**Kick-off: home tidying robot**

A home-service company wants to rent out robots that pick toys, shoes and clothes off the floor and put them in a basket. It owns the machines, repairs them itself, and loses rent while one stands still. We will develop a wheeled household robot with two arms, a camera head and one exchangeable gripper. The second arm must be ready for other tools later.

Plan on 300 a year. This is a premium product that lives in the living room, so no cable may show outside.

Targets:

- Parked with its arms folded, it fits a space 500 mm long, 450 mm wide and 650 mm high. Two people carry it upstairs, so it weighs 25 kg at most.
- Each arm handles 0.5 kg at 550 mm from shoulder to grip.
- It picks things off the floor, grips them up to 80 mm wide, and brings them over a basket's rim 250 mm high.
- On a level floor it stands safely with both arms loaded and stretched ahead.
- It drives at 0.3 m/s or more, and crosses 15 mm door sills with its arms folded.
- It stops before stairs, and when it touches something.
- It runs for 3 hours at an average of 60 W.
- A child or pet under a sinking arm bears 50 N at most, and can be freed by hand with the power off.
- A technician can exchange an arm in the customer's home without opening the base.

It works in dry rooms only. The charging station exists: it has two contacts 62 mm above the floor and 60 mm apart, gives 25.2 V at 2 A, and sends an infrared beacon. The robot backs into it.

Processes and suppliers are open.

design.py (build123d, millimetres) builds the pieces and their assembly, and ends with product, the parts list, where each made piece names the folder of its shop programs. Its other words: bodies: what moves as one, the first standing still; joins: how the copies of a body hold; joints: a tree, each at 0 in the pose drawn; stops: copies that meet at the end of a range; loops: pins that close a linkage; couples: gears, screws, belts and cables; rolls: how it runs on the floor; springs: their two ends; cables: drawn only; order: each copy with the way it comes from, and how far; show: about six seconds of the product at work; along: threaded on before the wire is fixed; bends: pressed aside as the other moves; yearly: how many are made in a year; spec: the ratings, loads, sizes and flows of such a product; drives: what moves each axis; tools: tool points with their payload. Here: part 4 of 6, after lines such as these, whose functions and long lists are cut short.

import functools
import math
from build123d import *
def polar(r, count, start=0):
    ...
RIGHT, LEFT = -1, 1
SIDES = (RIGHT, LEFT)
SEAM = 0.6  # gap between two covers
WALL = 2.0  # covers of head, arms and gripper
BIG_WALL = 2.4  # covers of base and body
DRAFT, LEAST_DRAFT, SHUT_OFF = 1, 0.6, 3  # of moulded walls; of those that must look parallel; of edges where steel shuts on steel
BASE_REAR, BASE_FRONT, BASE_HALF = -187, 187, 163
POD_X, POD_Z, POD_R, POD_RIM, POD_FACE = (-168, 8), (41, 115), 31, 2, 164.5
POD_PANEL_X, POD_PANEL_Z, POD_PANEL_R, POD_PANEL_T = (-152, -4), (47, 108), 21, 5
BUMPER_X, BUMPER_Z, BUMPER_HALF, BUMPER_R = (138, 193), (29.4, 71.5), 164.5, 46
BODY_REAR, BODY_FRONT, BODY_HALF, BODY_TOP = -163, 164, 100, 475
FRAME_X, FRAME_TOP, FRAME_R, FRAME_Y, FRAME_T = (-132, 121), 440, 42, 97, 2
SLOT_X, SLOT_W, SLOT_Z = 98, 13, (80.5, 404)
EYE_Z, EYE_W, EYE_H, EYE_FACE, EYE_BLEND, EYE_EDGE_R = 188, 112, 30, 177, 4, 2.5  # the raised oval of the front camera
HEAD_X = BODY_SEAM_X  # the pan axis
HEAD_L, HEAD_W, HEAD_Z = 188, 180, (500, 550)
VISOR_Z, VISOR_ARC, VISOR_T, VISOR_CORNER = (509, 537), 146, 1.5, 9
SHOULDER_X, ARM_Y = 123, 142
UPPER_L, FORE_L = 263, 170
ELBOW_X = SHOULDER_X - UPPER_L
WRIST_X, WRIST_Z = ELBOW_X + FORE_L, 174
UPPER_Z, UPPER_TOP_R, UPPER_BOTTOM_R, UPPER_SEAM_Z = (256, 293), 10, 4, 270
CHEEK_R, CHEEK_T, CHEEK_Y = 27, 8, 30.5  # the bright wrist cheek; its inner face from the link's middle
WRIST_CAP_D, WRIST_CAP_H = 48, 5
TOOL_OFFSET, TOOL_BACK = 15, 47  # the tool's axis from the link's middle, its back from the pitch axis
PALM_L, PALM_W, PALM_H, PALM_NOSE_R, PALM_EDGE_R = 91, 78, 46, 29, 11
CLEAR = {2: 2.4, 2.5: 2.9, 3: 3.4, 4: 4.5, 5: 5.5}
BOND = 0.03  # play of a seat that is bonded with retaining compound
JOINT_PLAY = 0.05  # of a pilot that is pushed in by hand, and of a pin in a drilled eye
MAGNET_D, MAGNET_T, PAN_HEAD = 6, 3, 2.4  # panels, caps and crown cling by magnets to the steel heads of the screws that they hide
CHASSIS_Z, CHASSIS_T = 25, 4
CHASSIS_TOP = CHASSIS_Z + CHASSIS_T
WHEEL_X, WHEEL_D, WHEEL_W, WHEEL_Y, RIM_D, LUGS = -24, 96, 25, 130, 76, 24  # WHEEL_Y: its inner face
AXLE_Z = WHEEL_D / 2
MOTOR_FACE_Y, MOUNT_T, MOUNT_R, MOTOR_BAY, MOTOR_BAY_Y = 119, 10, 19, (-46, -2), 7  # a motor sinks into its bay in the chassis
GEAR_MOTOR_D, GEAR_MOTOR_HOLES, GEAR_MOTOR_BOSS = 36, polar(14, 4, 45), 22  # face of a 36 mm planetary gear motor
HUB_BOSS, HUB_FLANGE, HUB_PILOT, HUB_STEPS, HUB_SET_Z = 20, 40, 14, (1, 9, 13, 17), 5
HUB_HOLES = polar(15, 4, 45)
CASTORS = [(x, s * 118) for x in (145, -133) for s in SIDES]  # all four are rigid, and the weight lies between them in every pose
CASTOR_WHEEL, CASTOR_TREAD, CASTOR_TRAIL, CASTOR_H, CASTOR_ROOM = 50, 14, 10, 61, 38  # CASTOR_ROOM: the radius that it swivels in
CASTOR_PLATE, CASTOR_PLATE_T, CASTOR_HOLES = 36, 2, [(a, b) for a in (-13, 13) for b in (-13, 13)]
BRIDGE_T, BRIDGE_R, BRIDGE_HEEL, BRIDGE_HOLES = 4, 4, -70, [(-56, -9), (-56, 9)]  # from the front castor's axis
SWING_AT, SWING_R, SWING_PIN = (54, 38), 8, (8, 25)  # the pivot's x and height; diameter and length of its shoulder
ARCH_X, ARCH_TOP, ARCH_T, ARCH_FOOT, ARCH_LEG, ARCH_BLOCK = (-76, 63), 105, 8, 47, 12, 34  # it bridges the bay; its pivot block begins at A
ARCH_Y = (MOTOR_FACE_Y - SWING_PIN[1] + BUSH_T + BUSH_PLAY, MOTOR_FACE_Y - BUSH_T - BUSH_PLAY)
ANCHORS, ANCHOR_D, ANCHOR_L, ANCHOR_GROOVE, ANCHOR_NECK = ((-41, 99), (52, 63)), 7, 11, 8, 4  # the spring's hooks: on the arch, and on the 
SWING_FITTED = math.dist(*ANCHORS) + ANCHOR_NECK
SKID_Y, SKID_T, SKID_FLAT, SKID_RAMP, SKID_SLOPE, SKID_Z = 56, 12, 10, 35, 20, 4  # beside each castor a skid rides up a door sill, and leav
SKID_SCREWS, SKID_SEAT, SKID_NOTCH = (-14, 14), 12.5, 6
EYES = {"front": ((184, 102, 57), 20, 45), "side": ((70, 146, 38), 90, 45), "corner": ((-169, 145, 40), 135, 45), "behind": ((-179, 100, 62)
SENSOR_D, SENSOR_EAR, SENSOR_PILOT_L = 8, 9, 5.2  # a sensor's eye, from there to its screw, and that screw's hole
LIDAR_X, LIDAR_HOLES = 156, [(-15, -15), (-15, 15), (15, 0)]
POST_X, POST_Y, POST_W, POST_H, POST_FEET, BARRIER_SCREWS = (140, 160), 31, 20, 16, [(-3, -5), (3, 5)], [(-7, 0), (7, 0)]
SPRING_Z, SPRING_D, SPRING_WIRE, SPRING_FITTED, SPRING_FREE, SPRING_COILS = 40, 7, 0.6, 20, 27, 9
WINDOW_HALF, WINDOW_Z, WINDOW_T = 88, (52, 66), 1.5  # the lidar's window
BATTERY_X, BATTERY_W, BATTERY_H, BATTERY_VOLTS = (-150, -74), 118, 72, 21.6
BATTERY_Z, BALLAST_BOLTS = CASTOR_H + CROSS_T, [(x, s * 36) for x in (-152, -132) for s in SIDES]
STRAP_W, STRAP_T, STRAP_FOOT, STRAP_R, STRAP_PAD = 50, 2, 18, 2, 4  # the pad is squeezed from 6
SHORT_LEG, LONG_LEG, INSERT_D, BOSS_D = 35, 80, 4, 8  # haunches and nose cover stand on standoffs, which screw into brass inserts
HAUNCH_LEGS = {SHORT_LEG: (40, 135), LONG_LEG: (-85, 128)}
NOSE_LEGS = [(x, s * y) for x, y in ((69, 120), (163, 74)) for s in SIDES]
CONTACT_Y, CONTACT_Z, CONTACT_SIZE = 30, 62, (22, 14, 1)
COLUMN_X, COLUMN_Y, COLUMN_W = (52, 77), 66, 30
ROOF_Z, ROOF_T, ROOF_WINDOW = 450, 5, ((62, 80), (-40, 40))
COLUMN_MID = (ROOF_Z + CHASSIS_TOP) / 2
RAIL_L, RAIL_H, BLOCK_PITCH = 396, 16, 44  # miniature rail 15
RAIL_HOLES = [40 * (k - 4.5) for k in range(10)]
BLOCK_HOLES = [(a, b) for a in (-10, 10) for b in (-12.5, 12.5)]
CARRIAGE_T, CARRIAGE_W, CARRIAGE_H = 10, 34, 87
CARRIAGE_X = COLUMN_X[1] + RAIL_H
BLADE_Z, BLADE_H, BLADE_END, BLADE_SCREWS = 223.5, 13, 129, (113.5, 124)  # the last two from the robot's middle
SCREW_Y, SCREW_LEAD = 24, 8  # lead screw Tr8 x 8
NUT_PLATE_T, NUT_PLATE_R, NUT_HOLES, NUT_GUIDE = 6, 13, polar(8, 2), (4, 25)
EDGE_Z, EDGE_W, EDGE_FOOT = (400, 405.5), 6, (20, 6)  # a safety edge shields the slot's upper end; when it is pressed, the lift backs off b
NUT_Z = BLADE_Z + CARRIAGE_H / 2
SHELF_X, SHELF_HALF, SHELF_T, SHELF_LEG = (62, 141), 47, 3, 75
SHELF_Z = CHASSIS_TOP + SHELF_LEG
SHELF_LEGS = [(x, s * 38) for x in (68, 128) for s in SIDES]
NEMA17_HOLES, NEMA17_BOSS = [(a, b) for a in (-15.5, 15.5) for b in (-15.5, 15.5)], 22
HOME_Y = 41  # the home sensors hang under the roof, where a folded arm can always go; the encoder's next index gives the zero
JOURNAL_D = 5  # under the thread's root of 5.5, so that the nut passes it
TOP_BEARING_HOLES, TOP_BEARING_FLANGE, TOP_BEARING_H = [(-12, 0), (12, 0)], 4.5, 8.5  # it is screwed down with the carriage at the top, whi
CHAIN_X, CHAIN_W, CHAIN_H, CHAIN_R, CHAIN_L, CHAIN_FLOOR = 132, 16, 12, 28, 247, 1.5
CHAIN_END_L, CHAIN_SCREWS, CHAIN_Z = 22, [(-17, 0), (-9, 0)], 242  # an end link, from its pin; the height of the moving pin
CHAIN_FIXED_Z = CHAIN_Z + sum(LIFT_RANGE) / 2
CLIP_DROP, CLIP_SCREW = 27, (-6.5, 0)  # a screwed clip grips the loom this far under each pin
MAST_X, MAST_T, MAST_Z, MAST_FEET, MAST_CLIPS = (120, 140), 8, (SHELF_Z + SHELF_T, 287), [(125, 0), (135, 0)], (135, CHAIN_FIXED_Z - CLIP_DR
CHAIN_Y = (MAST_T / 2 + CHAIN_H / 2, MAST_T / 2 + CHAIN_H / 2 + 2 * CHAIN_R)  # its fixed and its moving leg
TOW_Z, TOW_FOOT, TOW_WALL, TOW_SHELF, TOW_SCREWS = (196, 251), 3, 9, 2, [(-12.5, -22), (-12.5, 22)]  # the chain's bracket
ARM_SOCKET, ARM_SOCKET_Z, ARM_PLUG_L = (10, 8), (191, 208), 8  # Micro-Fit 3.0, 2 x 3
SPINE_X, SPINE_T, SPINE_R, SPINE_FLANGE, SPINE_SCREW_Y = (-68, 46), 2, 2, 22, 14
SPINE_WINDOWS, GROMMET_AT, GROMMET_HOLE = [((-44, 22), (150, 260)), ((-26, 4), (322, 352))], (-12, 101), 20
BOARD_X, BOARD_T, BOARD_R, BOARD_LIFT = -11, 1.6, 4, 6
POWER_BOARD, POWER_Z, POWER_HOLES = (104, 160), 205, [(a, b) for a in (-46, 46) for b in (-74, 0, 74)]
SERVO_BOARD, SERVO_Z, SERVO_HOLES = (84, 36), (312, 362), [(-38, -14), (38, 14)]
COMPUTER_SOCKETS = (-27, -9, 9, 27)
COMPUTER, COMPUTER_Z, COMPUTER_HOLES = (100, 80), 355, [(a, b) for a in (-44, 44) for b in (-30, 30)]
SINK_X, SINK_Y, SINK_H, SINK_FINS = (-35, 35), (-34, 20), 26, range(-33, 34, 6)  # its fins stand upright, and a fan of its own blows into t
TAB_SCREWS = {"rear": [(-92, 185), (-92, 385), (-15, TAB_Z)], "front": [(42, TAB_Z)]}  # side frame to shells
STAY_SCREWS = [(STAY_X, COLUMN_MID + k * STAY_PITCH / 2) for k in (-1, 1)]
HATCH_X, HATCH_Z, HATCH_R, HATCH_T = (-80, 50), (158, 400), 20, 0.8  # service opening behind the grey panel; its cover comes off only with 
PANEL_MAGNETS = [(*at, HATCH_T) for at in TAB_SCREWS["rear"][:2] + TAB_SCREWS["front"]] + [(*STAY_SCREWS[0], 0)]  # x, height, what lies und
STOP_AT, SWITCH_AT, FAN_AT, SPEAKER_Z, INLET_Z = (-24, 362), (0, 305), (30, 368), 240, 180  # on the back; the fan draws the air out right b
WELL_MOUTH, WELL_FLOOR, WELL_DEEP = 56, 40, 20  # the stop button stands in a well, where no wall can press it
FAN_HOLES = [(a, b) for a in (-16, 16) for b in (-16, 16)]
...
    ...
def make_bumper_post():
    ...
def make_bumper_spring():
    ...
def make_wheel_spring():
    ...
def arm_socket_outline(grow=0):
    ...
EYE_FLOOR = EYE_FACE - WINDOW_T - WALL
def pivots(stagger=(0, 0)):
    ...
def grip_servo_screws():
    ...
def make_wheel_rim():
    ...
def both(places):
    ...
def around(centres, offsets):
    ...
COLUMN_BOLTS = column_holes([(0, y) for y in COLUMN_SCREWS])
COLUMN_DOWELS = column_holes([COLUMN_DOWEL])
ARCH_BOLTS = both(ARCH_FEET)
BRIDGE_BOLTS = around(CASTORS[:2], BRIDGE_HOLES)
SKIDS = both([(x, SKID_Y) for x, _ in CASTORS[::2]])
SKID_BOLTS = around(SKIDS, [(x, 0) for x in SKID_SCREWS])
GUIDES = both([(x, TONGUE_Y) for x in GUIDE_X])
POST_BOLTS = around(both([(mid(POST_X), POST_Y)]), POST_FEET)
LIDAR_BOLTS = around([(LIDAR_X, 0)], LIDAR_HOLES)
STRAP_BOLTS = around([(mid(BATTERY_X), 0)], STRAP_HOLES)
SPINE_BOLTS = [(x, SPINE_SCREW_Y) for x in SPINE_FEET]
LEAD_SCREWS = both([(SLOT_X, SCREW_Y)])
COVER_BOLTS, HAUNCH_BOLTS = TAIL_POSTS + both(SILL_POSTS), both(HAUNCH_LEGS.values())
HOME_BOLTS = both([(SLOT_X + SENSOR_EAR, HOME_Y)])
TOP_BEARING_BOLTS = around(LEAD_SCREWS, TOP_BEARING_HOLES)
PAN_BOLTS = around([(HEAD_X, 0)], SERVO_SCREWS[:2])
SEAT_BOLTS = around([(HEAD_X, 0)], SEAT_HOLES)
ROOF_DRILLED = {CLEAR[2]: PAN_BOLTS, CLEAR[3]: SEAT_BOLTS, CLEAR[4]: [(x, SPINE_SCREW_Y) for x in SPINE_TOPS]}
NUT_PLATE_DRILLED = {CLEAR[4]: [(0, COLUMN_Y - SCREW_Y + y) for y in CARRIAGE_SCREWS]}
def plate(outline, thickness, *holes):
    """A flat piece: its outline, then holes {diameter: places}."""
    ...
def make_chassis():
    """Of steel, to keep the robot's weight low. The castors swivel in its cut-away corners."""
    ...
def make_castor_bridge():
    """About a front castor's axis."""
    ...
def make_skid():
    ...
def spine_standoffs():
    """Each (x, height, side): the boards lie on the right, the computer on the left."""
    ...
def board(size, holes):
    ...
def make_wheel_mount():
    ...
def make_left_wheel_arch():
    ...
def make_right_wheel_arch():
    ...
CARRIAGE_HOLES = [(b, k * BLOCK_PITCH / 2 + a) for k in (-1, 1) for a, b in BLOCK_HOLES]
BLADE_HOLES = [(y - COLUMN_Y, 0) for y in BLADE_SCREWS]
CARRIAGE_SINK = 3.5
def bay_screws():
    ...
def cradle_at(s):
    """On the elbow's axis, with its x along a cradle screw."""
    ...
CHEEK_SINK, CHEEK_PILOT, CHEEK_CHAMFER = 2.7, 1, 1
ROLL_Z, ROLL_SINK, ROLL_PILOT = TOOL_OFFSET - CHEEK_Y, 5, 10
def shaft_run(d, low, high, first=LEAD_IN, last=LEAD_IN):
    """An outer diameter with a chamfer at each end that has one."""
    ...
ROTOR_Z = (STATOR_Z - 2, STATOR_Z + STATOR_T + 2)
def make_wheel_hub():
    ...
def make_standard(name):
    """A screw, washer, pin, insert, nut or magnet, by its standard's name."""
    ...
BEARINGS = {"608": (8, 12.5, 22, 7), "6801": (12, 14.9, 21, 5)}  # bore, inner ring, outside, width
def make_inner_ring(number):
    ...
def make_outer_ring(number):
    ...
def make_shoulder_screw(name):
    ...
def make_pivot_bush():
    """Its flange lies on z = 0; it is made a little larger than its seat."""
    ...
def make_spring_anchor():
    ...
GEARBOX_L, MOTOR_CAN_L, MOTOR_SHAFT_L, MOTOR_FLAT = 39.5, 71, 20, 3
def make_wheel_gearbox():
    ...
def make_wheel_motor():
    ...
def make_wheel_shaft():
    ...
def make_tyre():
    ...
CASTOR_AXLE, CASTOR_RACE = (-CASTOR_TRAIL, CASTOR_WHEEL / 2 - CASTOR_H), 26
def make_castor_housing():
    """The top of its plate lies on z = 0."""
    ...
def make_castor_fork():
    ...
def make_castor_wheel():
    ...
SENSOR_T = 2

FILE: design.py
def make_infrared_sensor(hole=CLEAR[3]):
    """Its eye looks along z."""
    with BuildPart() as sensor:
        add(prism(hull([(0, 0, SENSOR_D / 2 + 1), (SENSOR_EAR, 0, 3)]), (-SENSOR_T, 0)))
        add(rod(SENSOR_D, (0, 0), (0, 3.5)))
        add(rod(hole, (SENSOR_EAR, 0), ALL), mode=CUT)
    return sensor.part


def make_eye_sensor():
    return make_infrared_sensor(2.5)


def make_light_barrier():
    with BuildPart() as barrier:
        add([prism(hull([(*at, 3) for at in BARRIER_SCREWS]), (0, SENSOR_T)), block((-3, 3), (-8, 8), (0, 10))])
        add([block(ALL, (-4, 4), (SENSOR_T, FAR)), *rods(2.5, BARRIER_SCREWS, ALL)], mode=CUT)
    return barrier.part


def make_lidar():
    with BuildPart() as lidar:
        add(prism(oblong((-18, 18), (-18, 18), 2), (0, 21)))
        add(turned([(0, 21), (35, 21), (35, 39, 2), (0, 39)]))
        add(rods(3, LIDAR_HOLES, (0, 6)), mode=CUT)
    return lidar.part


def make_battery():
    with BuildPart() as pack:
        Box(long(BATTERY_X), BATTERY_W, BATTERY_H, align=UP)
        fillet(pack.edges(), 3)
    return pack.part


def make_battery_pad():
    return block((-STRAP_W / 2, STRAP_W / 2), (8 - BATTERY_W / 2, BATTERY_W / 2 - 8), (0, STRAP_PAD))


def rail_section(play):
    half = [(7.5 + play, 0), (7.5 + play, 5.5), (6.3 + play, 6.7), (7.5 + play, 7.9), (7.5 + play, 10 + play)]
    return polygon(half + [(-y, z) for y, z in half[::-1]])


RAIL_SEAT = 5.5


def make_rail():
    holes = [(x, 0) for x in RAIL_HOLES]
    with BuildPart() as rail:
        add(prism(rail_section(0), (-RAIL_L / 2, RAIL_L / 2), Plane.YZ))
        add(rods(3.5, holes, ALL) + rods(6, holes, (RAIL_SEAT, RAIL_H)), mode=CUT)
    return rail.part


def make_rail_block():
    with BuildPart() as slider:
        add([block((-13.4, 13.4), (-16, 16), (4, RAIL_H)), block((-21, 21), (-15.5, 15.5), (4, RAIL_H - 0.5))])
        add(prism(rail_section(0.05), ALL, Plane.YZ), mode=CUT)
        add(rods(3, BLOCK_HOLES, (RAIL_H - 4, RAIL_H)), mode=CUT)
    return slider.part


LIFT_MOTOR_W, LIFT_MOTOR_L, LIFT_ENCODER_D, NUT_FLANGE = 42, 78, 36, 3.5
NUT_FLOAT = NUT_GUIDE[1] - NUT_FLANGE


def make_lift_motor():
    with BuildPart() as motor:
        Box(LIFT_MOTOR_W, LIFT_MOTOR_W, 44, align=DOWN)
        chamfer(motor.edges().filter_by(Axis.Z), 3.5)
        add(turned([(0, -LIFT_MOTOR_L), (LIFT_ENCODER_D, -LIFT_MOTOR_L, 2), (LIFT_ENCODER_D, -66), (40, -66), (40, -44), (0, -44)]))  # brake and encoder
        add(rod(NEMA17_BOSS, (0, 0), (0, 2)))
        add([rod(8.1, (0, 0), (-20, 2)), *rods(3, NEMA17_HOLES, (-5.5, 0))], mode=CUT)
    return motor.part


def make_lead_screw():
    end, journal = ROOF_Z - SHELF_Z + 2, JOURNAL_D - JOINT_PLAY
    top = end + ROOF_T + TOP_BEARING_H
    return turned([(0, -19.9), *shaft_run(8, -19.9, end, 0, 1), *shaft_run(journal, end, top, 0, 0.5), (0, top)])  # without its thread


def make_top_bearing_housing():
    (left, right), r = TOP_BEARING_HOLES, 7
    with BuildPart() as housing:
        add([prism(hull([(*left, 5), (0, -1, r - 1), (*right, 5), (0, 1, r - 1)]), (0, TOP_BEARING_FLANGE)), rod(2 * r - 1, (0, 0), (0, TOP_BEARING_H))])
        add([rod(JOURNAL_D + 2.5, (0, 0), ALL), *[prism(hull([(x - 0.7, y, CLEAR[3] / 2), (x + 0.7, y, CLEAR[3] / 2)]), ALL) for x, y in TOP_BEARING_HOLES]], mode=CUT)
        with Locations((0, 0, TOP_BEARING_H / 2)):
            Sphere(4.77, mode=CUT)
    return housing.part


def make_top_bearing_ball():
    with BuildPart() as ball:
        with Locations((0, 0, TOP_BEARING_H / 2)):
            Sphere(4.75)
        add(ring(14, JOURNAL_D, (1.25, TOP_BEARING_H - 1.25)), mode=KEEP)
    return ball.part


def make_lead_nut():
    with BuildPart() as nut:
        add(turned([(8.1, -NUT_FLANGE), (22, -NUT_FLANGE), (22, 0), (10.2, 0), (10.2, 11.5), (8.1, 11.5)]))
        add(rods(NUT_GUIDE[0] + 0.2, NUT_HOLES, ALL), mode=CUT)
    return nut.part


def make_slot_brush():
    """Two strips of bristles, parted by the carriage's blade."""
    with BuildPart() as brush:
        add(prism(oblong((SLOT_X - 10, SLOT_X + 10), (SLOT_Z[0] - 2, EDGE_Z[0] - SEAM)), (0, 1.5)))
        w, h = CARRIAGE_T / 2 + 0.2, BLADE_H / 2 + 0.2
        half = [(w, -h), (w, h + 8), (0.1, h + 16), (0.1, SLOT_Z[1] - BLADE_Z)]
        half = [(0.1, SLOT_Z[0] - BLADE_Z), (0.1, -h - 8)] + half
        add(prism(polygon([(SLOT_X + s * x, BLADE_Z + z) for s in (1, -1) for x, z in half[::s]]), ALL), mode=CUT)
    return brush.part


def make_safety_edge():
    """Its foot sticks to the back of the side frame, which lies on y = 0; its soft nose stands through the slot."""
    (length, depth), low = EDGE_FOOT, EDGE_Z[0]
    with BuildPart() as edge:
        add(block((-length / 2, length / 2), (-depth, 0), EDGE_Z))
        add(across(oblong((-EDGE_W / 2, EDGE_W / 2), (low, low + 3), 1.2), (0, FRAME_T + 1)))
    return edge.part


LOOM_D = 3.5


def make_cable_clip():
    """Its foot lies on z = 0; the cable runs along y."""
    with BuildPart() as clip:
        add([prism(oblong((CLIP_SCREW[0] - 4, 3), (-4, 4), 1), (0, CHAIN_FLOOR)), across(oblong((-3, 3), (0, CHAIN_H / 2 + 3), 1.4), (-3, 3))])
        add([rod(LOOM_D, (0, CHAIN_H / 2), ALL, "y"), rod(CLEAR[3], CLIP_SCREW, ALL)], mode=CUT)
    return clip.part


def make_chain_end():
    """Its floor lies on z = 0 and its pin over the origin; the chain leaves along x."""
    half, r = CHAIN_W / 2, CHAIN_H / 2
    with BuildPart() as link:
        add(block((-CHAIN_END_L, 0), (-half, half), (0, CHAIN_FLOOR)))
        add([across(polygon([(-CHAIN_END_L, 0), (r, 0, r - 1), (r, CHAIN_H, r - 1), (-CHAIN_END_L, CHAIN_H, r)]), (s * (half - 3), s * half)) for s in SIDES])
        add(rods(CLEAR[3], CHAIN_SCREWS, ALL), mode=CUT)
    return link.part


def make_arm_socket():
    """Its flange lies under the bracket's shelf, and its barbs over it."""
    half, over = ARM_SOCKET[0] / 2, TOW_Z[0] + TOW_SHELF + 0.1
    with BuildPart() as housing:
        add([prism(arm_socket_outline(), ARM_SOCKET_Z), block((-half - 2, half + 2), (-2, 2), (TOW_Z[0] - 1.5, TOW_Z[0]))])
        add(across(polygon([(-half - 0.7, over), (half + 0.7, over), (half, over + 4), (-half, over + 4)]), (-2, 2)))
        add(prism(arm_socket_outline(-0.9), (ARM_SOCKET_Z[0], ARM_SOCKET_Z[0] + 6.2)), mode=CUT)
        add(block((-1.6, 1.6), ALL, (ARM_SOCKET_Z[0] + 1.5, ARM_SOCKET_Z[0] + 4.5)), mode=CUT)
    return housing.part


def make_arm_plug():
    """Its latch is drawn as two barbs"""
    mouth, half = ARM_SOCKET_Z[0], ARM_SOCKET[1] / 2 - 1
    with BuildPart() as plug:
        add([prism(arm_socket_outline(), (mouth - ARM_PLUG_L, mouth)), prism(arm_socket_outline(-1), (mouth, mouth + 6))])
        add(prism(polygon([(-half - 0.6, mouth + 1.6), (half + 0.6, mouth + 1.6), (half, mouth + 4.2), (-half, mouth + 4.2)]), (-1.5, 1.5), Plane.YZ))
    return plug.part


LARGE_SADDLE, SMALL_SADDLE = (24, 42), (14, 20)


def make_wire_saddle(width, high):
    """Its foot lies on z = 0; the cables run along y."""
    with BuildPart() as saddle:
        add([block((-width / 2, width / 2), (-6, 6), (0, 1.5)), across(oblong((-width / 2, width / 2), (0, high), 2), (-2.5, 2.5))])
        add(across(oblong((-width / 2, width / 2), (0, high), 2, -1.5), ALL), mode=CUT)
    return saddle.part


def make_grommet():
    """Its groove takes the sheet, from z = 0 down."""
    return turned([(15, 2, 0.4), (25, 2, 0.8), (25, 0), (GROMMET_HOLE, 0), (GROMMET_HOLE, -SPINE_T), (25, -SPINE_T), (25, -SPINE_T - 2, 0.8), (15, -SPINE_T - 2, 0.4)])


def make_tube_sleeve():
    """Guards the loom from the mouth of a cable tube, which lies on z = 0."""
    bore = TUBE_D - 2 * TUBE_WALL
    return turned([(bore - 0.8, -12), (bore - BOND, -12), (bore - BOND, 0), (TUBE_D, 0), (TUBE_D, 1), (bore - 0.8, 1, 0.5)])


def make_computer_board():
    with BuildPart() as computer:
        add(board(COMPUTER, COMPUTER_HOLES))
        add([block((x - 7, x + 7), (COMPUTER[1] / 2 - 14, COMPUTER[1] / 2), (0, BOARD_T + 8)) for x in COMPUTER_SOCKETS])
    return computer.part


SINK_SCREWS = around([(mid(SINK_X), mid(SINK_Y))], FAN_HOLES)


def make_heat_sink():
    top = BOARD_T + SINK_H
    with BuildPart() as sink:
        add(block(SINK_X, SINK_Y, (BOARD_T, BOARD_T + 4)))
        add([block((x - 0.75, x + 0.75), SINK_Y, (BOARD_T, top)) for x in SINK_FINS])
        add(rods(6, SINK_SCREWS, (BOARD_T, top)))
        add(rods(3, SINK_SCREWS, (top - 8, top)), mode=CUT)
    return sink.part


def make_depth_camera():
    """It looks along z from its back."""
    width, height, depth = CAMERA
    with BuildPart() as camera:
        add(prism(oblong((-width / 2, width / 2), (-height / 2, height / 2), 4), (0, depth)))
        add(prism(hull([(x, 0, 3.5) for x in CAMERA_EARS]), (0, SENSOR_T)))
        add(rods(CLEAR[2], [(x, 0) for x in CAMERA_EARS], ALL) + rods(9, LENSES, (depth - 1, depth)), mode=CUT)
    return camera.part


PALM_RADIO = ((-10.5, 10.5), (WALL - PALM_H / 2 - PALM_CAMERA_Z, 9), (-7, -3))


def make_palm_camera():
    """It looks along z; a flat tail joins it to its radio board."""
    with BuildPart() as camera:
        add([block((-4, 4), (-4, 4), (0, 8)), rod(5, (0, 0), (8, 10))])
        add([block(*PALM_RADIO), block((-3, 3), (-0.2, 0.2), (PALM_RADIO[2][1], 0))])
    return camera.part


def make_palm_hood():
    """Hides the palm camera's lead in the gripper's mouth; it stands on the palm's floor, between servo and radio board."""
    back, end, low, top = PINION_AT[0] + GRIP_SERVO[0] / 2 + 0.4, PALM_L - 15 + PALM_RADIO[2][0] - 0.3, WALL - PALM_H / 2, GEAR_Z[0] - 0.7
    front, over_servo, over_lead = back + 4.4, GRIP_SERVO_TOP + 0.2, PALM_CAMERA_Z + 4
    side = lambda wall: polygon([(x - wall, z - wall) for x, z in ((back, low), (end + 2 * wall, low), (end + 2 * wall, over_lead), (front, over_lead), (front, top), (back - 5, top), (back - 5, over_servo), (back, over_servo))])
    with BuildPart() as hood:
        add(across(side(0), (-5, 5)))
        add(across(side(1), (-4, 4)), mode=CUT)
    return hood.part


def make_microphones():
    with BuildPart() as array:
        add(plate(oblong((-7, 7), (-31, 31), 2), BOARD_T, {2.5: [(0, y) for y in MICROPHONE_SCREWS]}))
        add(rods(4, [(0, y) for y in (-26, -8, 8, 26)], (-2, 0)))
    return array.part


FAN_T = 10


def make_fan_frame():
    with BuildPart() as frame:
        add(plate(oblong((-20, 20), (-20, 20), 4), FAN_T, {37.4: [(0, 0)], 3.5: FAN_HOLES}))
        add([rod(21, (0, 0), (0, 2)), block((-19, 19), (-1, 1), (0, 2)), block((-1, 1), (-19, 19), (0, 2))])
    return frame.part


def make_fan_rotor():
    with BuildPart() as rotor:
        add(rod(21, (0, 0), (2, FAN_T - 0.5)))
        with Locations((0, 0, 6)):
            with PolarLocations(13.5, 7):
                Box(8, 8, 0.8, rotation=(40, 0, 0))
    return rotor.part


def make_speaker():
    return turned([(0, -5.5), (17, -5.5), (17, -3), (32.6, -3), (40, -0.7), (40, 0), (34.8, 0), (12, -2), (0, -1.2)])


def make_stop_body():
    with BuildPart() as body:
        add(turned([(0, -10), (16, -10), (16, 0), (20, 0), (20, 5), (0, 5)]))
        add(prism(oblong((-5.5, 5.5), (-5.5, 5.5), 1), (-28, -10)))
        add([block((x - 1.4, x + 1.4), (y - 0.25, y + 0.25), (-34, -28)) for x in (-3, 3) for y in (-2.5, 2.5)])
    return body.part


def make_stop_head():
    return turned([(0, 5), (14, 5), (14, 13), (30, 15, 1), (30, 27, 5), (0, 27)])


def make_stop_nut():
    return ring(20, 16, (-BIG_WALL - 4, -BIG_WALL))


def make_switch_body():
    with BuildPart() as body:
        add(turned([(0, -14), (19.8, -14), (19.8, -7), (20.8, -BIG_WALL - 0.1), (19.8, -BIG_WALL - 0.1), (19.8, 0), (23, 0), (23, 2, 1), (17, 2), (17, -2), (0, -2)]))
        add([block((-2.4, 2.4), (y - 0.4, y + 0.4), (-22, -14)) for y in (-3.5, 3.5)])
    return body.part


def make_switch_rocker():
    with BuildPart() as rocker:
        add(rod(16.6, (0, 0), (-2, 6)))
        split(bisect_by=Plane.XY.offset(3).rotated((10, 0, 0)), keep=Keep.BOTTOM)
    return rocker.part


HORN_D, HORN_SUNK = 20, 2


def make_servo_case():
    """The output's face lies on z = 0, the idler's opposite."""
    length, width, height = SERVO_CASE
    with BuildPart() as case:
        add(prism(oblong((SERVO_NOSE - length, SERVO_NOSE + 1), (-width / 2, width / 2), 2), (-height, 0)))
        for z, way in ((0, -1), (-height, 1)):
            add([rod(HORN_D + 0.2, (0, 0), (z, z + way * (HORN_SUNK + 0.1))), *rods(2, SERVO_SCREWS, (z, z + way * 6))], mode=CUT)
    return case.part

def make_servo_horn():
    with BuildPart() as horn:
        add(rod(HORN_D, (0, 0), (-HORN_SUNK, HORN_H)))
        add(rods(3, HORN_HOLES, ALL), mode=CUT)
    return horn.part


GRIP_SERVO_TOP, GRIP_SOCKET = GRIP_SERVO_Z + GRIP_SERVO[2], ((-7, -2), (13, 21))


def make_grip_servo():
    width, length, height = GRIP_SERVO
    with BuildPart() as case:
        add(prism(oblong((-width / 2, width / 2), (-GRIP_SERVO_NOSE, length - GRIP_SERVO_NOSE), 2), (0, height)))
        add(block(*GRIP_SOCKET, (height, height + 2.5)))
        add([rod(8.1, (0, 0), (height - 3, height)), rod(12.1, (0, 0), (height - 5, height - 3)), *rods(2, GRIP_SERVO_SCREWS, (0, 6))], mode=CUT)
    return case.part


def make_grip_shaft():
    with BuildPart() as shaft:
        add([rod(12, (0, 0), (GRIP_SERVO_TOP - 4.95, GRIP_SERVO_TOP - 3.05)), rod(8, (0, 0), (GRIP_SERVO_TOP - 4, GRIP_FLAT_Z[0])), rod(GRIP_SHAFT_D, (0, 0), GRIP_FLAT_Z)])
        add([block((GRIP_SHAFT_FLAT, FAR), ALL, GRIP_FLAT_Z), rod(2.5, (0, 0), (GRIP_FLAT_Z[1] - 6.5, GRIP_FLAT_Z[1]))], mode=CUT)
    return shaft.part


PITCH_CASE, PITCH_BORE = (40, 36), 8
PITCH_FACE = CHEEK_Y + CHEEK_PILOT - SPAR_HALF


def make_pitch_case():
    d, length = PITCH_CASE
    with BuildPart() as case:
        add(turned([(PITCH_BORE, -length), (d, -length, 1.5), (d, 0), (PITCH_BOSS, 0), (PITCH_BOSS, PITCH_PLATE_T), (PITCH_OUTPUT + 0.1, PITCH_PLATE_T), (PITCH_OUTPUT + 0.1, -5), (PITCH_BORE, -5)]))
        add(rods(2.5, PITCH_HOLES, (-6, 0)), mode=CUT)
    return case.part


def make_pitch_output():
    with BuildPart() as output:
        add(ring(PITCH_OUTPUT, PITCH_BORE, (-4.9, PITCH_FACE)))
        add(rods(3, PITCH_OUTPUT_HOLES, (PITCH_FACE - 6.5, PITCH_FACE)), mode=CUT)
    return output.part


SLIP_RING_D, SLIP_RING_Z, SLIP_STUB, SLIP_SLEEVE_D = 6.5, (-2, 12), (4, 5), 6  # the tool's lead crosses the roll on a capsule slip ring; a soft sleeve in the output turns its rotor
ROLL_BORE, ROLL_FACE = SLIP_RING_D + 0.1, ROLL_L + 2


def make_roll_case():
    with BuildPart() as case:
        add(turned([(ROLL_BORE, -2), (ROLL_PILOT - 0.1, -2), (ROLL_PILOT - 0.1, 0), (ROLL_D, 0), (ROLL_D, ROLL_L, 1), (ROLL_OUTPUT + 0.1, ROLL_L), (ROLL_OUTPUT + 0.1, ROLL_L - 6), (ROLL_BORE, ROLL_L - 6)]))
        add(rods(2, ROLL_HOLES, (0, 6)), mode=CUT)
    return case.part


def make_roll_output():
    with BuildPart() as output:
        add(ring(ROLL_OUTPUT, SLIP_SLEEVE_D + JOINT_PLAY, (ROLL_L - 5.9, ROLL_FACE)))
        add(rods(3, ROLL_OUTPUT_HOLES, (ROLL_FACE - 6.5, ROLL_FACE)), mode=CUT)
    return output.part


def make_cable_bush():
    return ring(ROLL_PILOT - 0.1, CABLE_BUSH_BORE, (SLIP_RING_Z[0] - CABLE_BUSH_L, SLIP_RING_Z[0]))


def make_slip_ring_stator():
    low, high = SLIP_RING_Z
    return turned([(0, low), (SLIP_RING_D, low), (SLIP_RING_D, high), (SLIP_STUB[0] + 0.1, high), (SLIP_STUB[0] + 0.1, low + 1), (0, low + 1)])


def make_slip_ring_rotor():
    return rod(SLIP_STUB[0], (0, 0), (SLIP_RING_Z[0] + 1.1, SLIP_RING_Z[1] + SLIP_STUB[1]))


def make_slip_ring_sleeve():
    return ring(SLIP_SLEEVE_D, SLIP_STUB[0] + JOINT_PLAY, (SLIP_RING_Z[1] + 1, ROLL_L - 1))


def make_tool_contacts():
    with BuildPart() as contacts:
        add(rod(TOOL_PLUG_D, (0, 0), (-3, 0)))
        add(rods(1, polar(2, 6), (-0.3, 0)), mode=CUT)
    return contacts.part


def make_circular_spline():
    """The strain wave set is drawn round and without its teeth"""
    with BuildPart() as spline:
        add(ring(SPLINE_D, TEETH_D + 0.06, (SPLINE_Z, SPLINE_Z + SPLINE_T)))
        add(rods(CLEAR[2.5], SPLINE_HOLES, ALL), mode=CUT)
    return spline.part


def make_flexspline():
    floor, top, outside, wall = OUTPUT_Z[1], SPLINE_Z + SPLINE_T, TEETH_D - 0.2, 0.4
    inside = outside - 2 * wall
    with BuildPart() as cup:
        add(turned([(CUP_BORE, floor), (CUP_BOSS, floor), (CUP_BOSS, floor + 0.2), (outside, floor + 0.2, 1.4), (outside, top), (inside, top), (inside, floor + 0.2 + wall, 1),
                    (CUP_BOSS, floor + 0.2 + wall), (CUP_BOSS, floor + CUP_BOSS_T), (CUP_BORE, floor + CUP_BOSS_T)]))
        add(rods(CLEAR[CUP_THREAD], CUP_HOLES, ALL), mode=CUT)
    return cup.part


GENERATOR_HUB = 14.5


def make_wave_generator():
    top, outside = SPLINE_Z + SPLINE_T - 0.3, TEETH_D - 1.2
    with BuildPart() as generator:
        add(turned([(SHAFT_END, SPLINE_Z), (outside, SPLINE_Z), (outside, top), (24, top), (24, top - 1), (21.5, top - 1), (21.5, top), (GENERATOR_HUB, top), (GENERATOR_HUB, ROTOR_BEARING_Z), (SHAFT_END, ROTOR_BEARING_Z)]))
        add([rod(2, (0, SET_SCREW_Z), (0, 9), axis) for axis in "xy"], mode=CUT)
    return generator.part


STATOR_BORE, STATOR_SLOTS = 25.5, polar(16.3, 12)
WINDING_TOP = STATOR_Z + STATOR_T + WINDING_H


def make_stator():
    with BuildPart() as stack:
        add(ring(STATOR_D, STATOR_BORE, (STATOR_Z, STATOR_Z + STATOR_T)))
        add(rods(4, STATOR_SLOTS, ALL), mode=CUT)
    return stack.part


def make_windings():
    with BuildPart() as windings:
        add([ring(STATOR_D - 3, 28.1, zs) for zs in ((STATOR_Z - WINDING_H, STATOR_Z), (STATOR_Z + STATOR_T, WINDING_TOP))])
        add(rods(3.9, STATOR_SLOTS, (STATOR_Z, STATOR_Z + STATOR_T)))
    return windings.part


def make_hall_board():
    return ring(STATOR_D - 3, STATOR_BORE + 1, (WINDING_TOP, WINDING_TOP + 1))


def make_rotor():
    return ring(STATOR_BORE - 0.8, ROTOR_BORE, ROTOR_Z)


def make_encoder_board():
    with BuildPart() as reader:
        add(ring(ENCODER_D, TUBE_D + 2, (ENCODER_Z, ENCODER_Z + BOARD_T)))
        add(block((-ENCODER_D, -15.5), (-5, 5), ALL), mode=CUT)  # the motor's leads pass here
    return reader.part


def make_motor_ring():
    return ring(20, ROTOR_BEARING[0], (ROTOR_Z[1] + 1, SHAFT_TOP))


def make_output_ring():
    return ring(14, TUBE_D + BOND, (TUBE_Z[1] - 2.5, TUBE_Z[1]))


# ---------------------------------------------------------------- where things lie; each list has the right side first
HERE = [Location()]
ABOVE, BELOW, FRONT, REAR = (0, 0, 1), (0, 0, -1), (1, 0, 0), (-1, 0, 0)


def outward(s, x, y, z):
    """A place on side s whose z looks away from the robot and whose x looks ahead."""
    return facing((x, s * y, z), (0, s, 0), FRONT)


def spots(places, z, way=1):
    """Places at a height, looking up (1) or down (-1)."""
    return [facing((*at, z), (0, 0, way)) for at in places]


def raised(stations, *heights):
    return [at * Pos(0, 0, z) for at in stations for z in heights]


def sheet_at(s, y, thickness):
    """For a sheet drawn in x and height: its inner face lies y from the middle, on side s."""
    return flank(-y if s == RIGHT else y + thickness).location


AXLES = [facing((WHEEL_X, s * MOTOR_FACE_Y, AXLE_Z), (0, s, 0), (-s, 0, 0)) for s in SIDES]
HUBS = [at * Pos(0, 0, MOUNT_T) for at in AXLES]
RIMS = [at * Pos(0, 0, WHEEL_Y - MOTOR_FACE_Y) for at in AXLES]
MOUNTS = [Pos(WHEEL_X, 0, AXLE_Z) * sheet_at(s, MOTOR_FACE_Y, MOUNT_T) for s in SIDES]
SWINGS = [facing((SWING_AT[0], s * MOTOR_FACE_Y, SWING_AT[1]), (0, -s, 0)) for s in SIDES]
BUSHES = [facing((SWING_AT[0], s * y, SWING_AT[1]), (0, s * way, 0)) for s in SIDES for y, way in zip(ARCH_Y, SIDES)]
SWING_ANCHORS = [facing((x, s * y, z), (0, s * way, 0)) for s in SIDES for (x, z), y, way in zip(ANCHORS, (ARCH_Y[0] + ARCH_T, MOTOR_FACE_Y), (1, -1))]
SWING_PULL = (ANCHORS[1][0] - ANCHORS[0][0], 0, ANCHORS[1][1] - ANCHORS[0][1])
SWING_SPRINGS = [facing((ANCHORS[0][0], s * (MOTOR_FACE_Y - ANCHOR_GROOVE), ANCHORS[0][1]), SWING_PULL) * Pos(0, 0, (math.dist(*ANCHORS) - SWING_FITTED) / 2) for s in SIDES]
SWIVELS = spots(CASTORS, CASTOR_H)
CASTOR_WHEELS = [at * outward(LEFT, CASTOR_AXLE[0], 0, CASTOR_AXLE[1]) for at in SWIVELS]
POSTS = spots(both([(mid(POST_X), POST_Y)]), CHASSIS_TOP)
BUMPER_SPRINGS = [facing((POST_X[1], s * POST_Y, SPRING_Z), FRONT) for s in SIDES]
CONTACTS = [facing((BASE_REAR + 0.8 + (CONTACT_Z - CHASSIS_TOP) * slope(DRAFT), s * CONTACT_Y, CONTACT_Z), (-1, 0, slope(DRAFT))) for s in SIDES]
SHORT_LEGS, LONG_LEGS = spots(both([HAUNCH_LEGS[SHORT_LEG]]) + NOSE_LEGS, CHASSIS_TOP + SHORT_LEG, -1), spots(both([HAUNCH_LEGS[LONG_LEG]]), CHASSIS_TOP + LONG_LEG, -1)
PODS = [outward(s, mid(POD_PANEL_X), POD_FACE, mid(POD_Z)) for s in SIDES]
RAILS = [facing((COLUMN_X[1], s * COLUMN_Y, COLUMN_MID), FRONT, ABOVE) for s in SIDES]
CARRIAGES = [facing((CARRIAGE_X, s * COLUMN_Y, BLADE_Z), FRONT, (0, s, 0)) for s in SIDES]
NUTS = [Pos(SLOT_X, s * SCREW_Y, NUT_Z) * Rot(0, 0, 90 - 90 * s) for s in SIDES]
LIFT_MOTORS = spots(LEAD_SCREWS, SHELF_Z)
BOARD_Y = SPINE_T / 2 + BOARD_LIFT
POWER_AT = outward(RIGHT, BOARD_X, BOARD_Y, POWER_Z)
COMPUTER_AT = outward(LEFT, BOARD_X, BOARD_Y, COMPUTER_Z)  # its sockets look down, with free room for plugs and fingers
SHOULDERS, ELBOWS = (spots(both([(x, ARM_Y)]), 0) for x in (SHOULDER_X, ELBOW_X))
JOINTS = [at * Pos(0, 0, z) * Rot(0, 0, turn) for axes, z, turn in ((SHOULDERS, SHOULDER_Z, 0), (ELBOWS, ELBOW_Z, 180)) for at in axes]  # shoulders, then elbows
BAY_FLOOR, LID_TOP = BEAM_Z[0] + BEAM_FLOOR, BEAM_Z[1] + LID_T
SERVO_BOARDS = [at * Pos(mid(xs), 0, BAY_FLOOR + BAY_BOARD_LIFT) * Rot(0, 0, turn) for at in SHOULDERS for xs, turn in zip(BEAM_BAYS, (0, 180))] + [outward(RIGHT, BOARD_X, BOARD_Y, z) for z in SERVO_Z]
TOOL_BOARDS = [at * facing((TOOL_BOARD_X, 0, SPAR_Z[1] - SPAR_TOP - BAY_BOARD_LIFT), BELOW) for at in ELBOWS]
PITCHES, CHEEKS = ([outward(s, WRIST_X, ARM_Y + y, WRIST_Z) for s in SIDES] for y in (SPAR_HALF, CHEEK_Y))
ROLLS, SPIGOTS = ([facing((WRIST_X + x, s * (ARM_Y + TOOL_OFFSET), WRIST_Z), FRONT) for s in SIDES] for x in (MOUNT_FACE, SPIGOT_FACE))
TOOL = Pos(WRIST_X + TOOL_BACK, RIGHT * (ARM_Y + TOOL_OFFSET), WRIST_Z)
PINION = TOOL * Pos(*PINION_AT) * Rot(0, 0, PINION_TURN)
LATCH_SPRINGS = [TOOL * Pos(LATCH_X, s * LATCH_SPRING_Y) for s in SIDES]
FINGERS = [TOOL * Rot(90 - 90 * s, 0, 0) for s in SIDES]
PAN, PAN_SERVO = Pos(HEAD_X, 0, 0), Pos(HEAD_X, 0, ROOF_Z)
HORNS = [outward(s, HEAD_X + TILT_X, SERVO_CASE[2] / 2, TILT_Z) for s in SIDES]
CAMERAS = [facing((x, 0, z), FRONT) for x, z in ((HEAD_X + HEAD_CAMERA_X, mid(VISOR_Z)), (EYE_FLOOR - CAMERA[2] - 0.5, EYE_Z))]  # head, body
MICROPHONES = PAN * Pos(MICROPHONE_X, 0, HEAD_Z[0] + WALL + 6)
STOP, SWITCH = facing((BODY_REAR + WELL_DEEP, *STOP_AT), REAR), facing((BODY_REAR, *SWITCH_AT), REAR)
FANS = [facing((BODY_REAR + BIG_WALL + 7, *FAN_AT), FRONT), COMPUTER_AT * Pos(mid(SINK_X), mid(SINK_Y), BOARD_T + SINK_H)]  # on the back, on the heat sink
SENSORS, HOMES = [eye_at(name, s) for name in EYES for s in SIDES], spots(both([(SLOT_X, HOME_Y)]), ROOF_Z - SENSOR_T, -1)
FRAME_FACE = FRAME_Y + FRAME_T
ARM_SOCKETS = spots(both([(CHAIN_X, CHAIN_Y[1])]), 0)
FIXED_ENDS = [facing((CHAIN_X, s * MAST_T / 2, CHAIN_FIXED_Z), (0, s, 0), ABOVE) for s in SIDES]
MOVING_ENDS = [facing((CHAIN_X, s * (CHAIN_Y[1] + CHAIN_H / 2), CHAIN_Z), (0, -s, 0), ABOVE) for s in SIDES]
FIXED_CLIPS = [outward(s, CHAIN_X, MAST_T / 2, z) for s in SIDES for z in MAST_CLIPS]
MOVING_CLIPS = [facing((CHAIN_X, s * (CHAIN_Y[1] + CHAIN_H / 2), CHAIN_Z - CLIP_DROP), (0, -s, 0)) for s in SIDES]
EDGES = [Pos(SLOT_X, s * FRAME_Y) * Rot(0, 0, 90 - 90 * s) for s in SIDES]
FLOOR_RUN_Y, REAR_RUN_Y, COLUMN_SADDLE = 86, 71, (61, COLUMN_Y - COLUMN_W / 2, 200)  # wire saddles keep the leads from carriages, lead screws and castors
FLOOR_SADDLES = [facing((x, s * y, z), ABOVE, (0, 1, 0)) for x, y, z in ((78, FLOOR_RUN_Y + 4, CHASSIS_TOP), (BATTERY_X[0], REAR_RUN_Y, BATTERY_Z)) for s in SIDES]
COLUMN_SADDLES = [facing((COLUMN_SADDLE[0], s * COLUMN_SADDLE[1], COLUMN_SADDLE[2]), (0, -s, 0), FRONT) for s in SIDES]

# Standard parts: the standard, the stations that have them, and their places at each station
# The screws are of steel, 10.9 or better. Each one in a metal thread is set with medium thread locker.
STANDARD = {
    "Wheel motor screw": ("ISO4762 M3x16", AXLES, spots(GEAR_MOTOR_HOLES, MOUNT_T)),
    "Hub set screw": ("ISO4026 M4x6", HUBS, [facing((MOTOR_FLAT + 6, 0, HUB_SET_Z), FRONT), facing((0, HUB_BOSS / 2, HUB_SET_Z), (0, 1, 0))]),
    "Rim screw": ("ISO7380 M3x8", HUBS, spots(HUB_HOLES, HUB_STEPS[3])),
    "Arch screw": ("ISO7380 M4x12", HERE, spots(ARCH_BOLTS, CHASSIS_Z, -1)),
    "Castor screw": ("ISO7380 M3x6", SWIVELS[:2], spots(CASTOR_HOLES, -CASTOR_PLATE_T, -1)),
    "Bridge screw": ("ISO7380 M4x8", HERE, spots(BRIDGE_BOLTS, CHASSIS_TOP + BRIDGE_T)),
    "Rear castor screw": ("ISO7380 M3x8", SWIVELS[2:], spots(CASTOR_HOLES, -CASTOR_PLATE_T, -1)),
    "Skid screw": ("ISO4762 M3x16", HERE, spots(SKID_BOLTS, SKID_SEAT, -1)),
    "Sensor screw": ("TAPPING 2.2x6.5", SENSORS, spots([(SENSOR_EAR, 0)], -SENSOR_T, -1)),
    "Lidar screw": ("ISO7380 M3x8", HERE, spots(LIDAR_BOLTS, CHASSIS_Z, -1)),
    "Post screw": ("TAPPING 2.9x13", HERE, spots(POST_BOLTS, CHASSIS_Z, -1)),
    "Barrier screw": ("TAPPING 2.2x6.5", HERE, [post * at for post in POSTS for at in spots(BARRIER_SCREWS, POST_H + SENSOR_T)]),
    "Ballast screw": ("ISO4762 M5x45", HERE, spots(BALLAST_BOLTS, CHASSIS_Z, -1)),
    "Strap screw": ("ISO7380 M4x8", HERE, spots(STRAP_BOLTS, BATTERY_Z + STRAP_T)),
    "Nose insert": ("INSERT M3x6", HERE, SHORT_LEGS[2:]),
    "Nose screw": ("ISO7380 M3x8", HERE, spots(NOSE_LEGS, CHASSIS_Z, -1)),
    "Haunch insert": ("INSERT M3x6", HERE, [at for pair in zip(SHORT_LEGS, LONG_LEGS) for at in pair]),
    "Haunch screw": ("ISO7380 M3x8", HERE, spots(HAUNCH_BOLTS, CHASSIS_Z, -1)),
    "Cover screw": ("TAPPING 2.9x13", HERE, spots(COVER_BOLTS, CHASSIS_Z, -1)),
    "Leg screw": ("ISO7380 M4x10", HERE, spots(SHELF_LEGS, CHASSIS_Z, -1)),
    "Shelf screw": ("ISO7380 M4x10", HERE, spots(SHELF_LEGS, SHELF_Z + SHELF_T)),
    "Lift motor screw": ("ISO4762 M3x8", HERE, spots(around(LEAD_SCREWS, NEMA17_HOLES), SHELF_Z + SHELF_T)),
    "Home sensor screw": ("ISO7380 M3x6", HERE, spots(HOME_BOLTS, ROOF_Z - SENSOR_T, -1)),
    "Top bearing screw": ("ISO7380 M3x10", HERE, spots(TOP_BEARING_BOLTS, ROOF_Z + ROOF_T + TOP_BEARING_FLANGE)),
    "Column dowel": ("ISO2338 4x10", HERE, spots(COLUMN_DOWELS, CHASSIS_Z)),
    "Column screw": ("ISO4762 M5x16", HERE, spots(COLUMN_BOLTS, CHASSIS_Z, -1)),
    "Roof screw": ("ISO4762 M5x16", HERE, spots(COLUMN_BOLTS, ROOF_Z + ROOF_T)),
    "Rail screw": ("ISO4762 M3x10", RAILS, spots([(x, 0) for x in RAIL_HOLES], RAIL_SEAT)),
    "Carriage screw": ("ISO4762 M3x10", CARRIAGES, spots(CARRIAGE_HOLES, CARRIAGE_T - CARRIAGE_SINK)),
    "Blade screw": ("ISO7380 M5x16", CARRIAGES, spots(BLADE_HOLES, CARRIAGE_T)),
    "Mast screw": ("ISO4762 M4x10", HERE, spots(MAST_FEET, SHELF_Z, -1)),
    "Fixed end screw": ("ISO7380 M3x5", HERE, [end * at for end in FIXED_ENDS for at in spots(CHAIN_SCREWS, CHAIN_FLOOR)] + [clip * Pos(*CLIP_SCREW, CHAIN_FLOOR) for clip in FIXED_CLIPS]),
    "Moving end screw": ("TAPPING 2.9x9.5", MOVING_ENDS, spots(CHAIN_SCREWS, CHAIN_FLOOR)),
    "Clip screw": ("TAPPING 2.9x9.5", MOVING_CLIPS, spots([CLIP_SCREW], CHAIN_FLOOR)),
    "Chain bracket screw": ("ISO7380 M3x10", CARRIAGES, spots(TOW_SCREWS, CARRIAGE_T + TOW_FOOT)),
    "Nut plate screw": ("ISO4762 M4x12", NUTS, spots(NUT_PLATE_DRILLED[CLEAR[4]], NUT_PLATE_T)),
    "Spine foot screw": ("ISO7380 M4x10", HERE, spots(SPINE_BOLTS, CHASSIS_Z, -1)),
    "Spine top screw": ("ISO7380 M4x10", HERE, spots(ROOF_DRILLED[CLEAR[4]], ROOF_Z + ROOF_T)),
    "Spine nut": ("CLINCH M4", HERE, spots(ROOF_DRILLED[CLEAR[4]], ROOF_Z - SPINE_T, -1) + spots(SPINE_BOLTS, CHASSIS_TOP + SPINE_T)),
    "Board standoff": ("STANDOFF M3x8", HERE, [outward(s, x, -SPINE_T / 2, z) for x, z, s in spine_standoffs()]),
    "Board screw": ("ISO7380 M3x6", HERE, [outward(s, x, BOARD_Y + BOARD_T, z) for x, z, s in spine_standoffs()]),
    "Rear shell insert": ("INSERT M3x3", HERE, [outward(s, x, FRAME_Y, z) for s in SIDES for x, z in TAB_SCREWS["rear"]]),
    "Front shell insert": ("INSERT M3x3", HERE, [outward(s, x, FRAME_Y, z) for s in SIDES for x, z in TAB_SCREWS["front"]]),
    "Frame screw": ("ISO7045 M3x6", HERE, [outward(s, x, FRAME_FACE + HATCH_T, z) for s in SIDES for x, z in TAB_SCREWS["rear"] + TAB_SCREWS["front"]]),
    "Stay screw": ("ISO7045 M3x6", HERE, [outward(s, x, FRAME_FACE, z) for s in SIDES for x, z in STAY_SCREWS]),
    "Panel magnet": ("MAGNET 6x3", HERE, [outward(s, x, FRAME_FACE + under + PAN_HEAD, z) for s in SIDES for x, z, under in PANEL_MAGNETS]),
    "Fan screw": ("TAPPING 2.9x16", FANS[:1], spots(FAN_HOLES, FAN_T)),
    "Sink screw": ("ISO7380 M3x16", FANS[1:], spots(FAN_HOLES, FAN_T)),
    "Camera screw": ("TAPPING 2.2x9.5", CAMERAS, spots([(x, 0) for x in CAMERA_EARS], 0, -1)),
    "Cup screw": ("ISO4762 M3x10", JOINTS, spots(CUP_HOLES, OUTPUT_Z[1] + CUP_BOSS_T + CUP_WASHER_T)),
    "Spline screw": ("ISO4762 M2.5x10", JOINTS, spots(SPLINE_HOLES, SPLINE_Z + SPLINE_T)),
    "Generator set screw": ("ISO4026 M2x3", JOINTS, [facing((x * (SHAFT_END / 2 + 3), y * (SHAFT_END / 2 + 3), SET_SCREW_Z), (x, y, 0)) for x, y in ((1, 0), (0, 1))]),
    "Tie screw": ("ISO4762 M3x45", raised(JOINTS[:2], TIE_SINK) + JOINTS[2:], spots(TIE_HOLES, -JOINT_CAP_T, -1)),
    "Bracket screw": ("ISO4762 M3x16", SHOULDERS, spots(OUTPUT_HOLES, BRACKET_Z[1] + BRACKET_POCKET[1], -1)),
    "Saddle screw": ("ISO4762 M3x10", HERE, spots([(SHOULDER_X + SADDLE_SCREW[0], s * (ARM_Y + SADDLE_SCREW[1])) for s in SIDES], BRACKET_Z[1] - 3, -1)),
    "Flange screw": ("ISO7380 M3x20", SHOULDERS, spots(FLANGE_HOLES, SHOULDER_Z - JOINT_CAP_T, -1)),
    "Cradle screw": ("ISO4762 M3x12", SHOULDERS, [cradle_at(s) * facing((CRADLE_SEAT, 0, ELBOW_Z + CRADLE_Z), FRONT) for s in SIDES]),
    "Bay screw": ("ISO7380 M3x8", SHOULDERS, spots(bay_screws(), BAY_FLOOR + BAY_BOARD_LIFT + BOARD_T)),
    "Lid screw": ("ISO7380 M3x8", SHOULDERS, spots(LID_HOLES + around([(-UPPER_L, 0)], TIE_HOLES), LID_TOP)),
    "Underside screw": ("ISO10642 M3x10", SHOULDERS, spots(BEAM_FEET, UPPER_Z[0], -1)),

    "Deck screw": ("ISO7045 M3x16", SHOULDERS, spots(TIE_HOLES[::2], DECK_SCREW_Z)),
    "Shoulder cap magnet": ("MAGNET 6x3", SHOULDERS, spots(TIE_HOLES[::2], DECK_SCREW_Z + PAN_HEAD)),
    "Knuckle screw": ("ISO7045 M3x5", SHOULDERS, spots(KNUCKLE_HOLES, LID_TOP + WALL)),
    "Elbow cap magnet": ("MAGNET 6x3", SHOULDERS, spots(KNUCKLE_HOLES, LID_TOP + WALL + PAN_HEAD)),
    "Spar screw": ("ISO4762 M3x16", ELBOWS, spots(OUTPUT_HOLES, SPAR_Z[1] - SPAR_TOP, -1)),
    "Tool board screw": ("ISO7380 M3x8", TOOL_BOARDS, spots(TOOL_BOARD_HOLES, BOARD_T)),
    "Forearm screw": ("TAPPING 2.9x13", HERE, spots([(ELBOW_X + x, s * (ARM_Y + y)) for s in SIDES for x, y in SPAR_POSTS], SPAR_Z[1] - SPAR_TOP - 3, -1)),
    "Pitch plate screw": ("ISO7380 M3x10", HERE, [outward(s, ELBOW_X + x, ARM_Y + SPAR_HALF + PITCH_PLATE_T, SPAR_SIDE_Z) for s in SIDES for x in SPAR_SIDE_X]),
    "Pitch case screw": ("ISO4762 M2.5x8", PITCHES, spots(PITCH_HOLES, PITCH_PLATE_T)),
    "Cheek screw": ("ISO4762 M3x8", CHEEKS, spots(PITCH_OUTPUT_HOLES, CHEEK_T - WRIST_RECESS[1])),
    "Wrist cap magnet": ("MAGNET 6x3", CHEEKS, spots(PITCH_OUTPUT_HOLES[::2], CHEEK_T + WRIST_CAP_H - WRIST_CAP_ROOF - MAGNET_T)),
    "Roll mount screw": ("ISO4762 M2.5x10", CHEEKS, spots(MOUNT_HOLES, CHEEK_T - CHEEK_SINK)),
    "Roll case screw": ("ISO4762 M2x10", ROLLS, spots(ROLL_HOLES, -ROLL_SINK, -1)),
    "Spigot screw": ("ISO10642 M3x8", SPIGOTS, spots(ROLL_OUTPUT_HOLES, 0)),
    "Key pin": ("ISO2338 3x6", SPIGOTS, spots([KEY_AT], -SPIGOT_FLOOR)),
    "Tool magnet": ("MAGNET 10x3", SPIGOTS[:1], spots([(s * TOOL_MAGNET_Y, 0) for s in SIDES], 0)),
    "Grip servo screw": ("ISO4762 M2x6", [TOOL], spots(grip_servo_screws(), GRIP_SERVO_Z - 1.5, -1)),
    "Pinion washer": ("ISO7089 M3", [PINION], spots([(0, 0)], GRIP_FLAT_Z[1])),
    "Pinion screw": ("ISO4762 M2.5x5", [PINION], spots([(0, 0)], GRIP_FLAT_Z[1] + 0.5)),
    "Crank pin": ("ISO2338 3x30", [TOOL], spots(pivots(), PALM_H / 2 - 32)),
    "Link insert": ("INSERT M3x6", [TOOL], spots(pivots(STAGGER), -LINK_T / 2 - 0.3)),
    "Palm screw": ("TAPPING 2.9x13", [TOOL], spots(PALM_POSTS, -3, -1)),
    "Pan servo screw": ("ISO4762 M2x10", HERE, spots(PAN_BOLTS, ROOF_Z + ROOF_T)),
    "Neck seat screw": ("ISO4762 M3x10", HERE, spots(SEAT_BOLTS, ROOF_Z, -1)),
    "Horn screw": ("ISO4762 M3x20", [PAN], spots(HORN_HOLES, HORN_SCREW_Z)),
    "Neck screw": ("ISO10642 M3x8", [PAN], spots(NECK_HOLES, TURNTABLE_Z[1])),
    "Tilt servo screw": ("ISO4762 M2x6", HERE, [outward(s, HEAD_X + TILT_X + x, FORK_Y - 0.6, TILT_Z + z) for s in SIDES for x, z in SERVO_SCREWS[1::2]]),
    "Fork screw": ("ISO7380 M3x8", HORNS, spots(HORN_HOLES[::2], HORN_H + FORK_T - FORK_SINK)),
    "Microphone screw": ("TAPPING 2.2x6.5", [MICROPHONES], spots([(0, y) for y in MICROPHONE_SCREWS], BOARD_T)),
    "Head screw": ("TAPPING 2.9x9.5", [PAN], spots(HEAD_POSTS, HEAD_SCREW_Z)),
    "Crown magnet": ("MAGNET 6x3", [PAN], spots(HEAD_POSTS, HEAD_SCREW_Z + PAN_HEAD)),
}


def standard(name):
    """Each copy of a standard part: its place and its shape."""
    size, stations, places = STANDARD[name]
    return [(station * at, make_standard(size)) for station in stations for at in places]


def each(make, places):
    """Each copy of a piece: its place and its shape."""
    piece = make()
    return [(at, piece) for at in places]


if __name__ == "__main__":
    assembly = Compound(children=[
        Pos(0, 0, CHASSIS_Z) * make_chassis(),  # Chassis-1
        *[at * piece for at, piece in each(make_skid, [Pos(x, y) * flank(SKID_T / 2).location for x, y in SKIDS])],  # Skid
        Pos() * make_right_wheel_arch(),  # Right wheel arch-1
        Pos() * make_left_wheel_arch(),  # Left wheel arch-1
        *[at * piece for at, piece in each(make_pivot_bush, BUSHES)],  # Pivot bush
        *[at * piece for at, piece in each(lambda: make_shoulder_screw("Wheel pivot"), SWINGS)],  # Wheel pivot
        *[at * piece for at, piece in each(make_spring_anchor, SWING_ANCHORS)],  # Spring anchor
        *[at * piece for at, piece in each(make_wheel_spring, SWING_SPRINGS)],  # Wheel spring
        *[at * piece for at, piece in each(make_wheel_mount, MOUNTS)],  # Wheel mount
        *[at * piece for at, piece in each(make_wheel_gearbox, AXLES)],  # Wheel gearbox
        *[at * piece for at, piece in each(make_wheel_motor, AXLES)],  # Wheel motor
        *[at * piece for at, piece in each(make_wheel_shaft, AXLES)],  # Wheel shaft
        *[at * piece for at, piece in each(lambda: make_outer_ring("608"), raised(HUBS, -BEARINGS["608"][3]))],  # Wheel bearing outer
        *[at * piece for at, piece in each(lambda: make_inner_ring("608"), raised(HUBS, -BEARINGS["608"][3]))],  # Wheel bearing inner
        *[at * piece for at, piece in each(make_wheel_hub, HUBS)],  # Wheel hub
        *[at * piece for at, piece in each(make_wheel_rim, RIMS)],  # Wheel rim
        *[at * piece for at, piece in each(make_tyre, RIMS)],  # Tyre
        *[at * piece for at, piece in each(make_castor_bridge, spots(CASTORS[:2], 0))],  # Castor bridge
        *[at * piece for at, piece in each(make_castor_housing, SWIVELS[:2])],  # Front castor housing
        *[at * piece for at, piece in each(make_castor_fork, SWIVELS[:2])],  # Front castor fork
        *[at * piece for at, piece in each(make_castor_wheel, CASTOR_WHEELS[:2])],  # Front castor wheel
        *[at * piece for at, piece in each(make_castor_housing, SWIVELS[2:])],  # Rear castor housing
        *[at * piece for at, piece in each(make_castor_fork, SWIVELS[2:])],  # Rear castor fork
        *[at * piece for at, piece in each(make_castor_wheel, CASTOR_WHEELS[2:])],  # Rear castor wheel
        *[at * piece for at, piece in each(lambda: make_wire_saddle(*SMALL_SADDLE), FLOOR_SADDLES)],  # Floor saddle
        *[at * piece for at, piece in each(make_eye_sensor, SENSORS[:-2])],  # Range sensor
        *[at * piece for at, piece in each(make_eye_sensor, SENSORS[-2:])],  # Dock receiver
        *[at * piece for at, piece in each(make_infrared_sensor, HOMES)],  # Infrared sensor
        Pos(LIDAR_X, 0, CHASSIS_TOP) * make_lidar(),  # Lidar-1
        *[at * piece for at, piece in each(make_bumper_post, POSTS)],  # Bumper post
        *[at * piece for at, piece in each(make_light_barrier, raised(POSTS, POST_H))],  # Light barrier
        *[at * piece for at, piece in each(make_bumper_spring, BUMPER_SPRINGS)],  # Bumper spring
        Pos() * make_bumper(),  # Bumper-1
        facing((BUMPER_X[1] - WINDOW_T, 0, mid(WINDOW_Z)), FRONT) * make_lidar_window(),  # Lidar window-1
        *[at * piece for at, piece in each(lambda: make_shoulder_screw("Bumper guide"), spots(GUIDES, CHASSIS_TOP))],  # Bumper guide
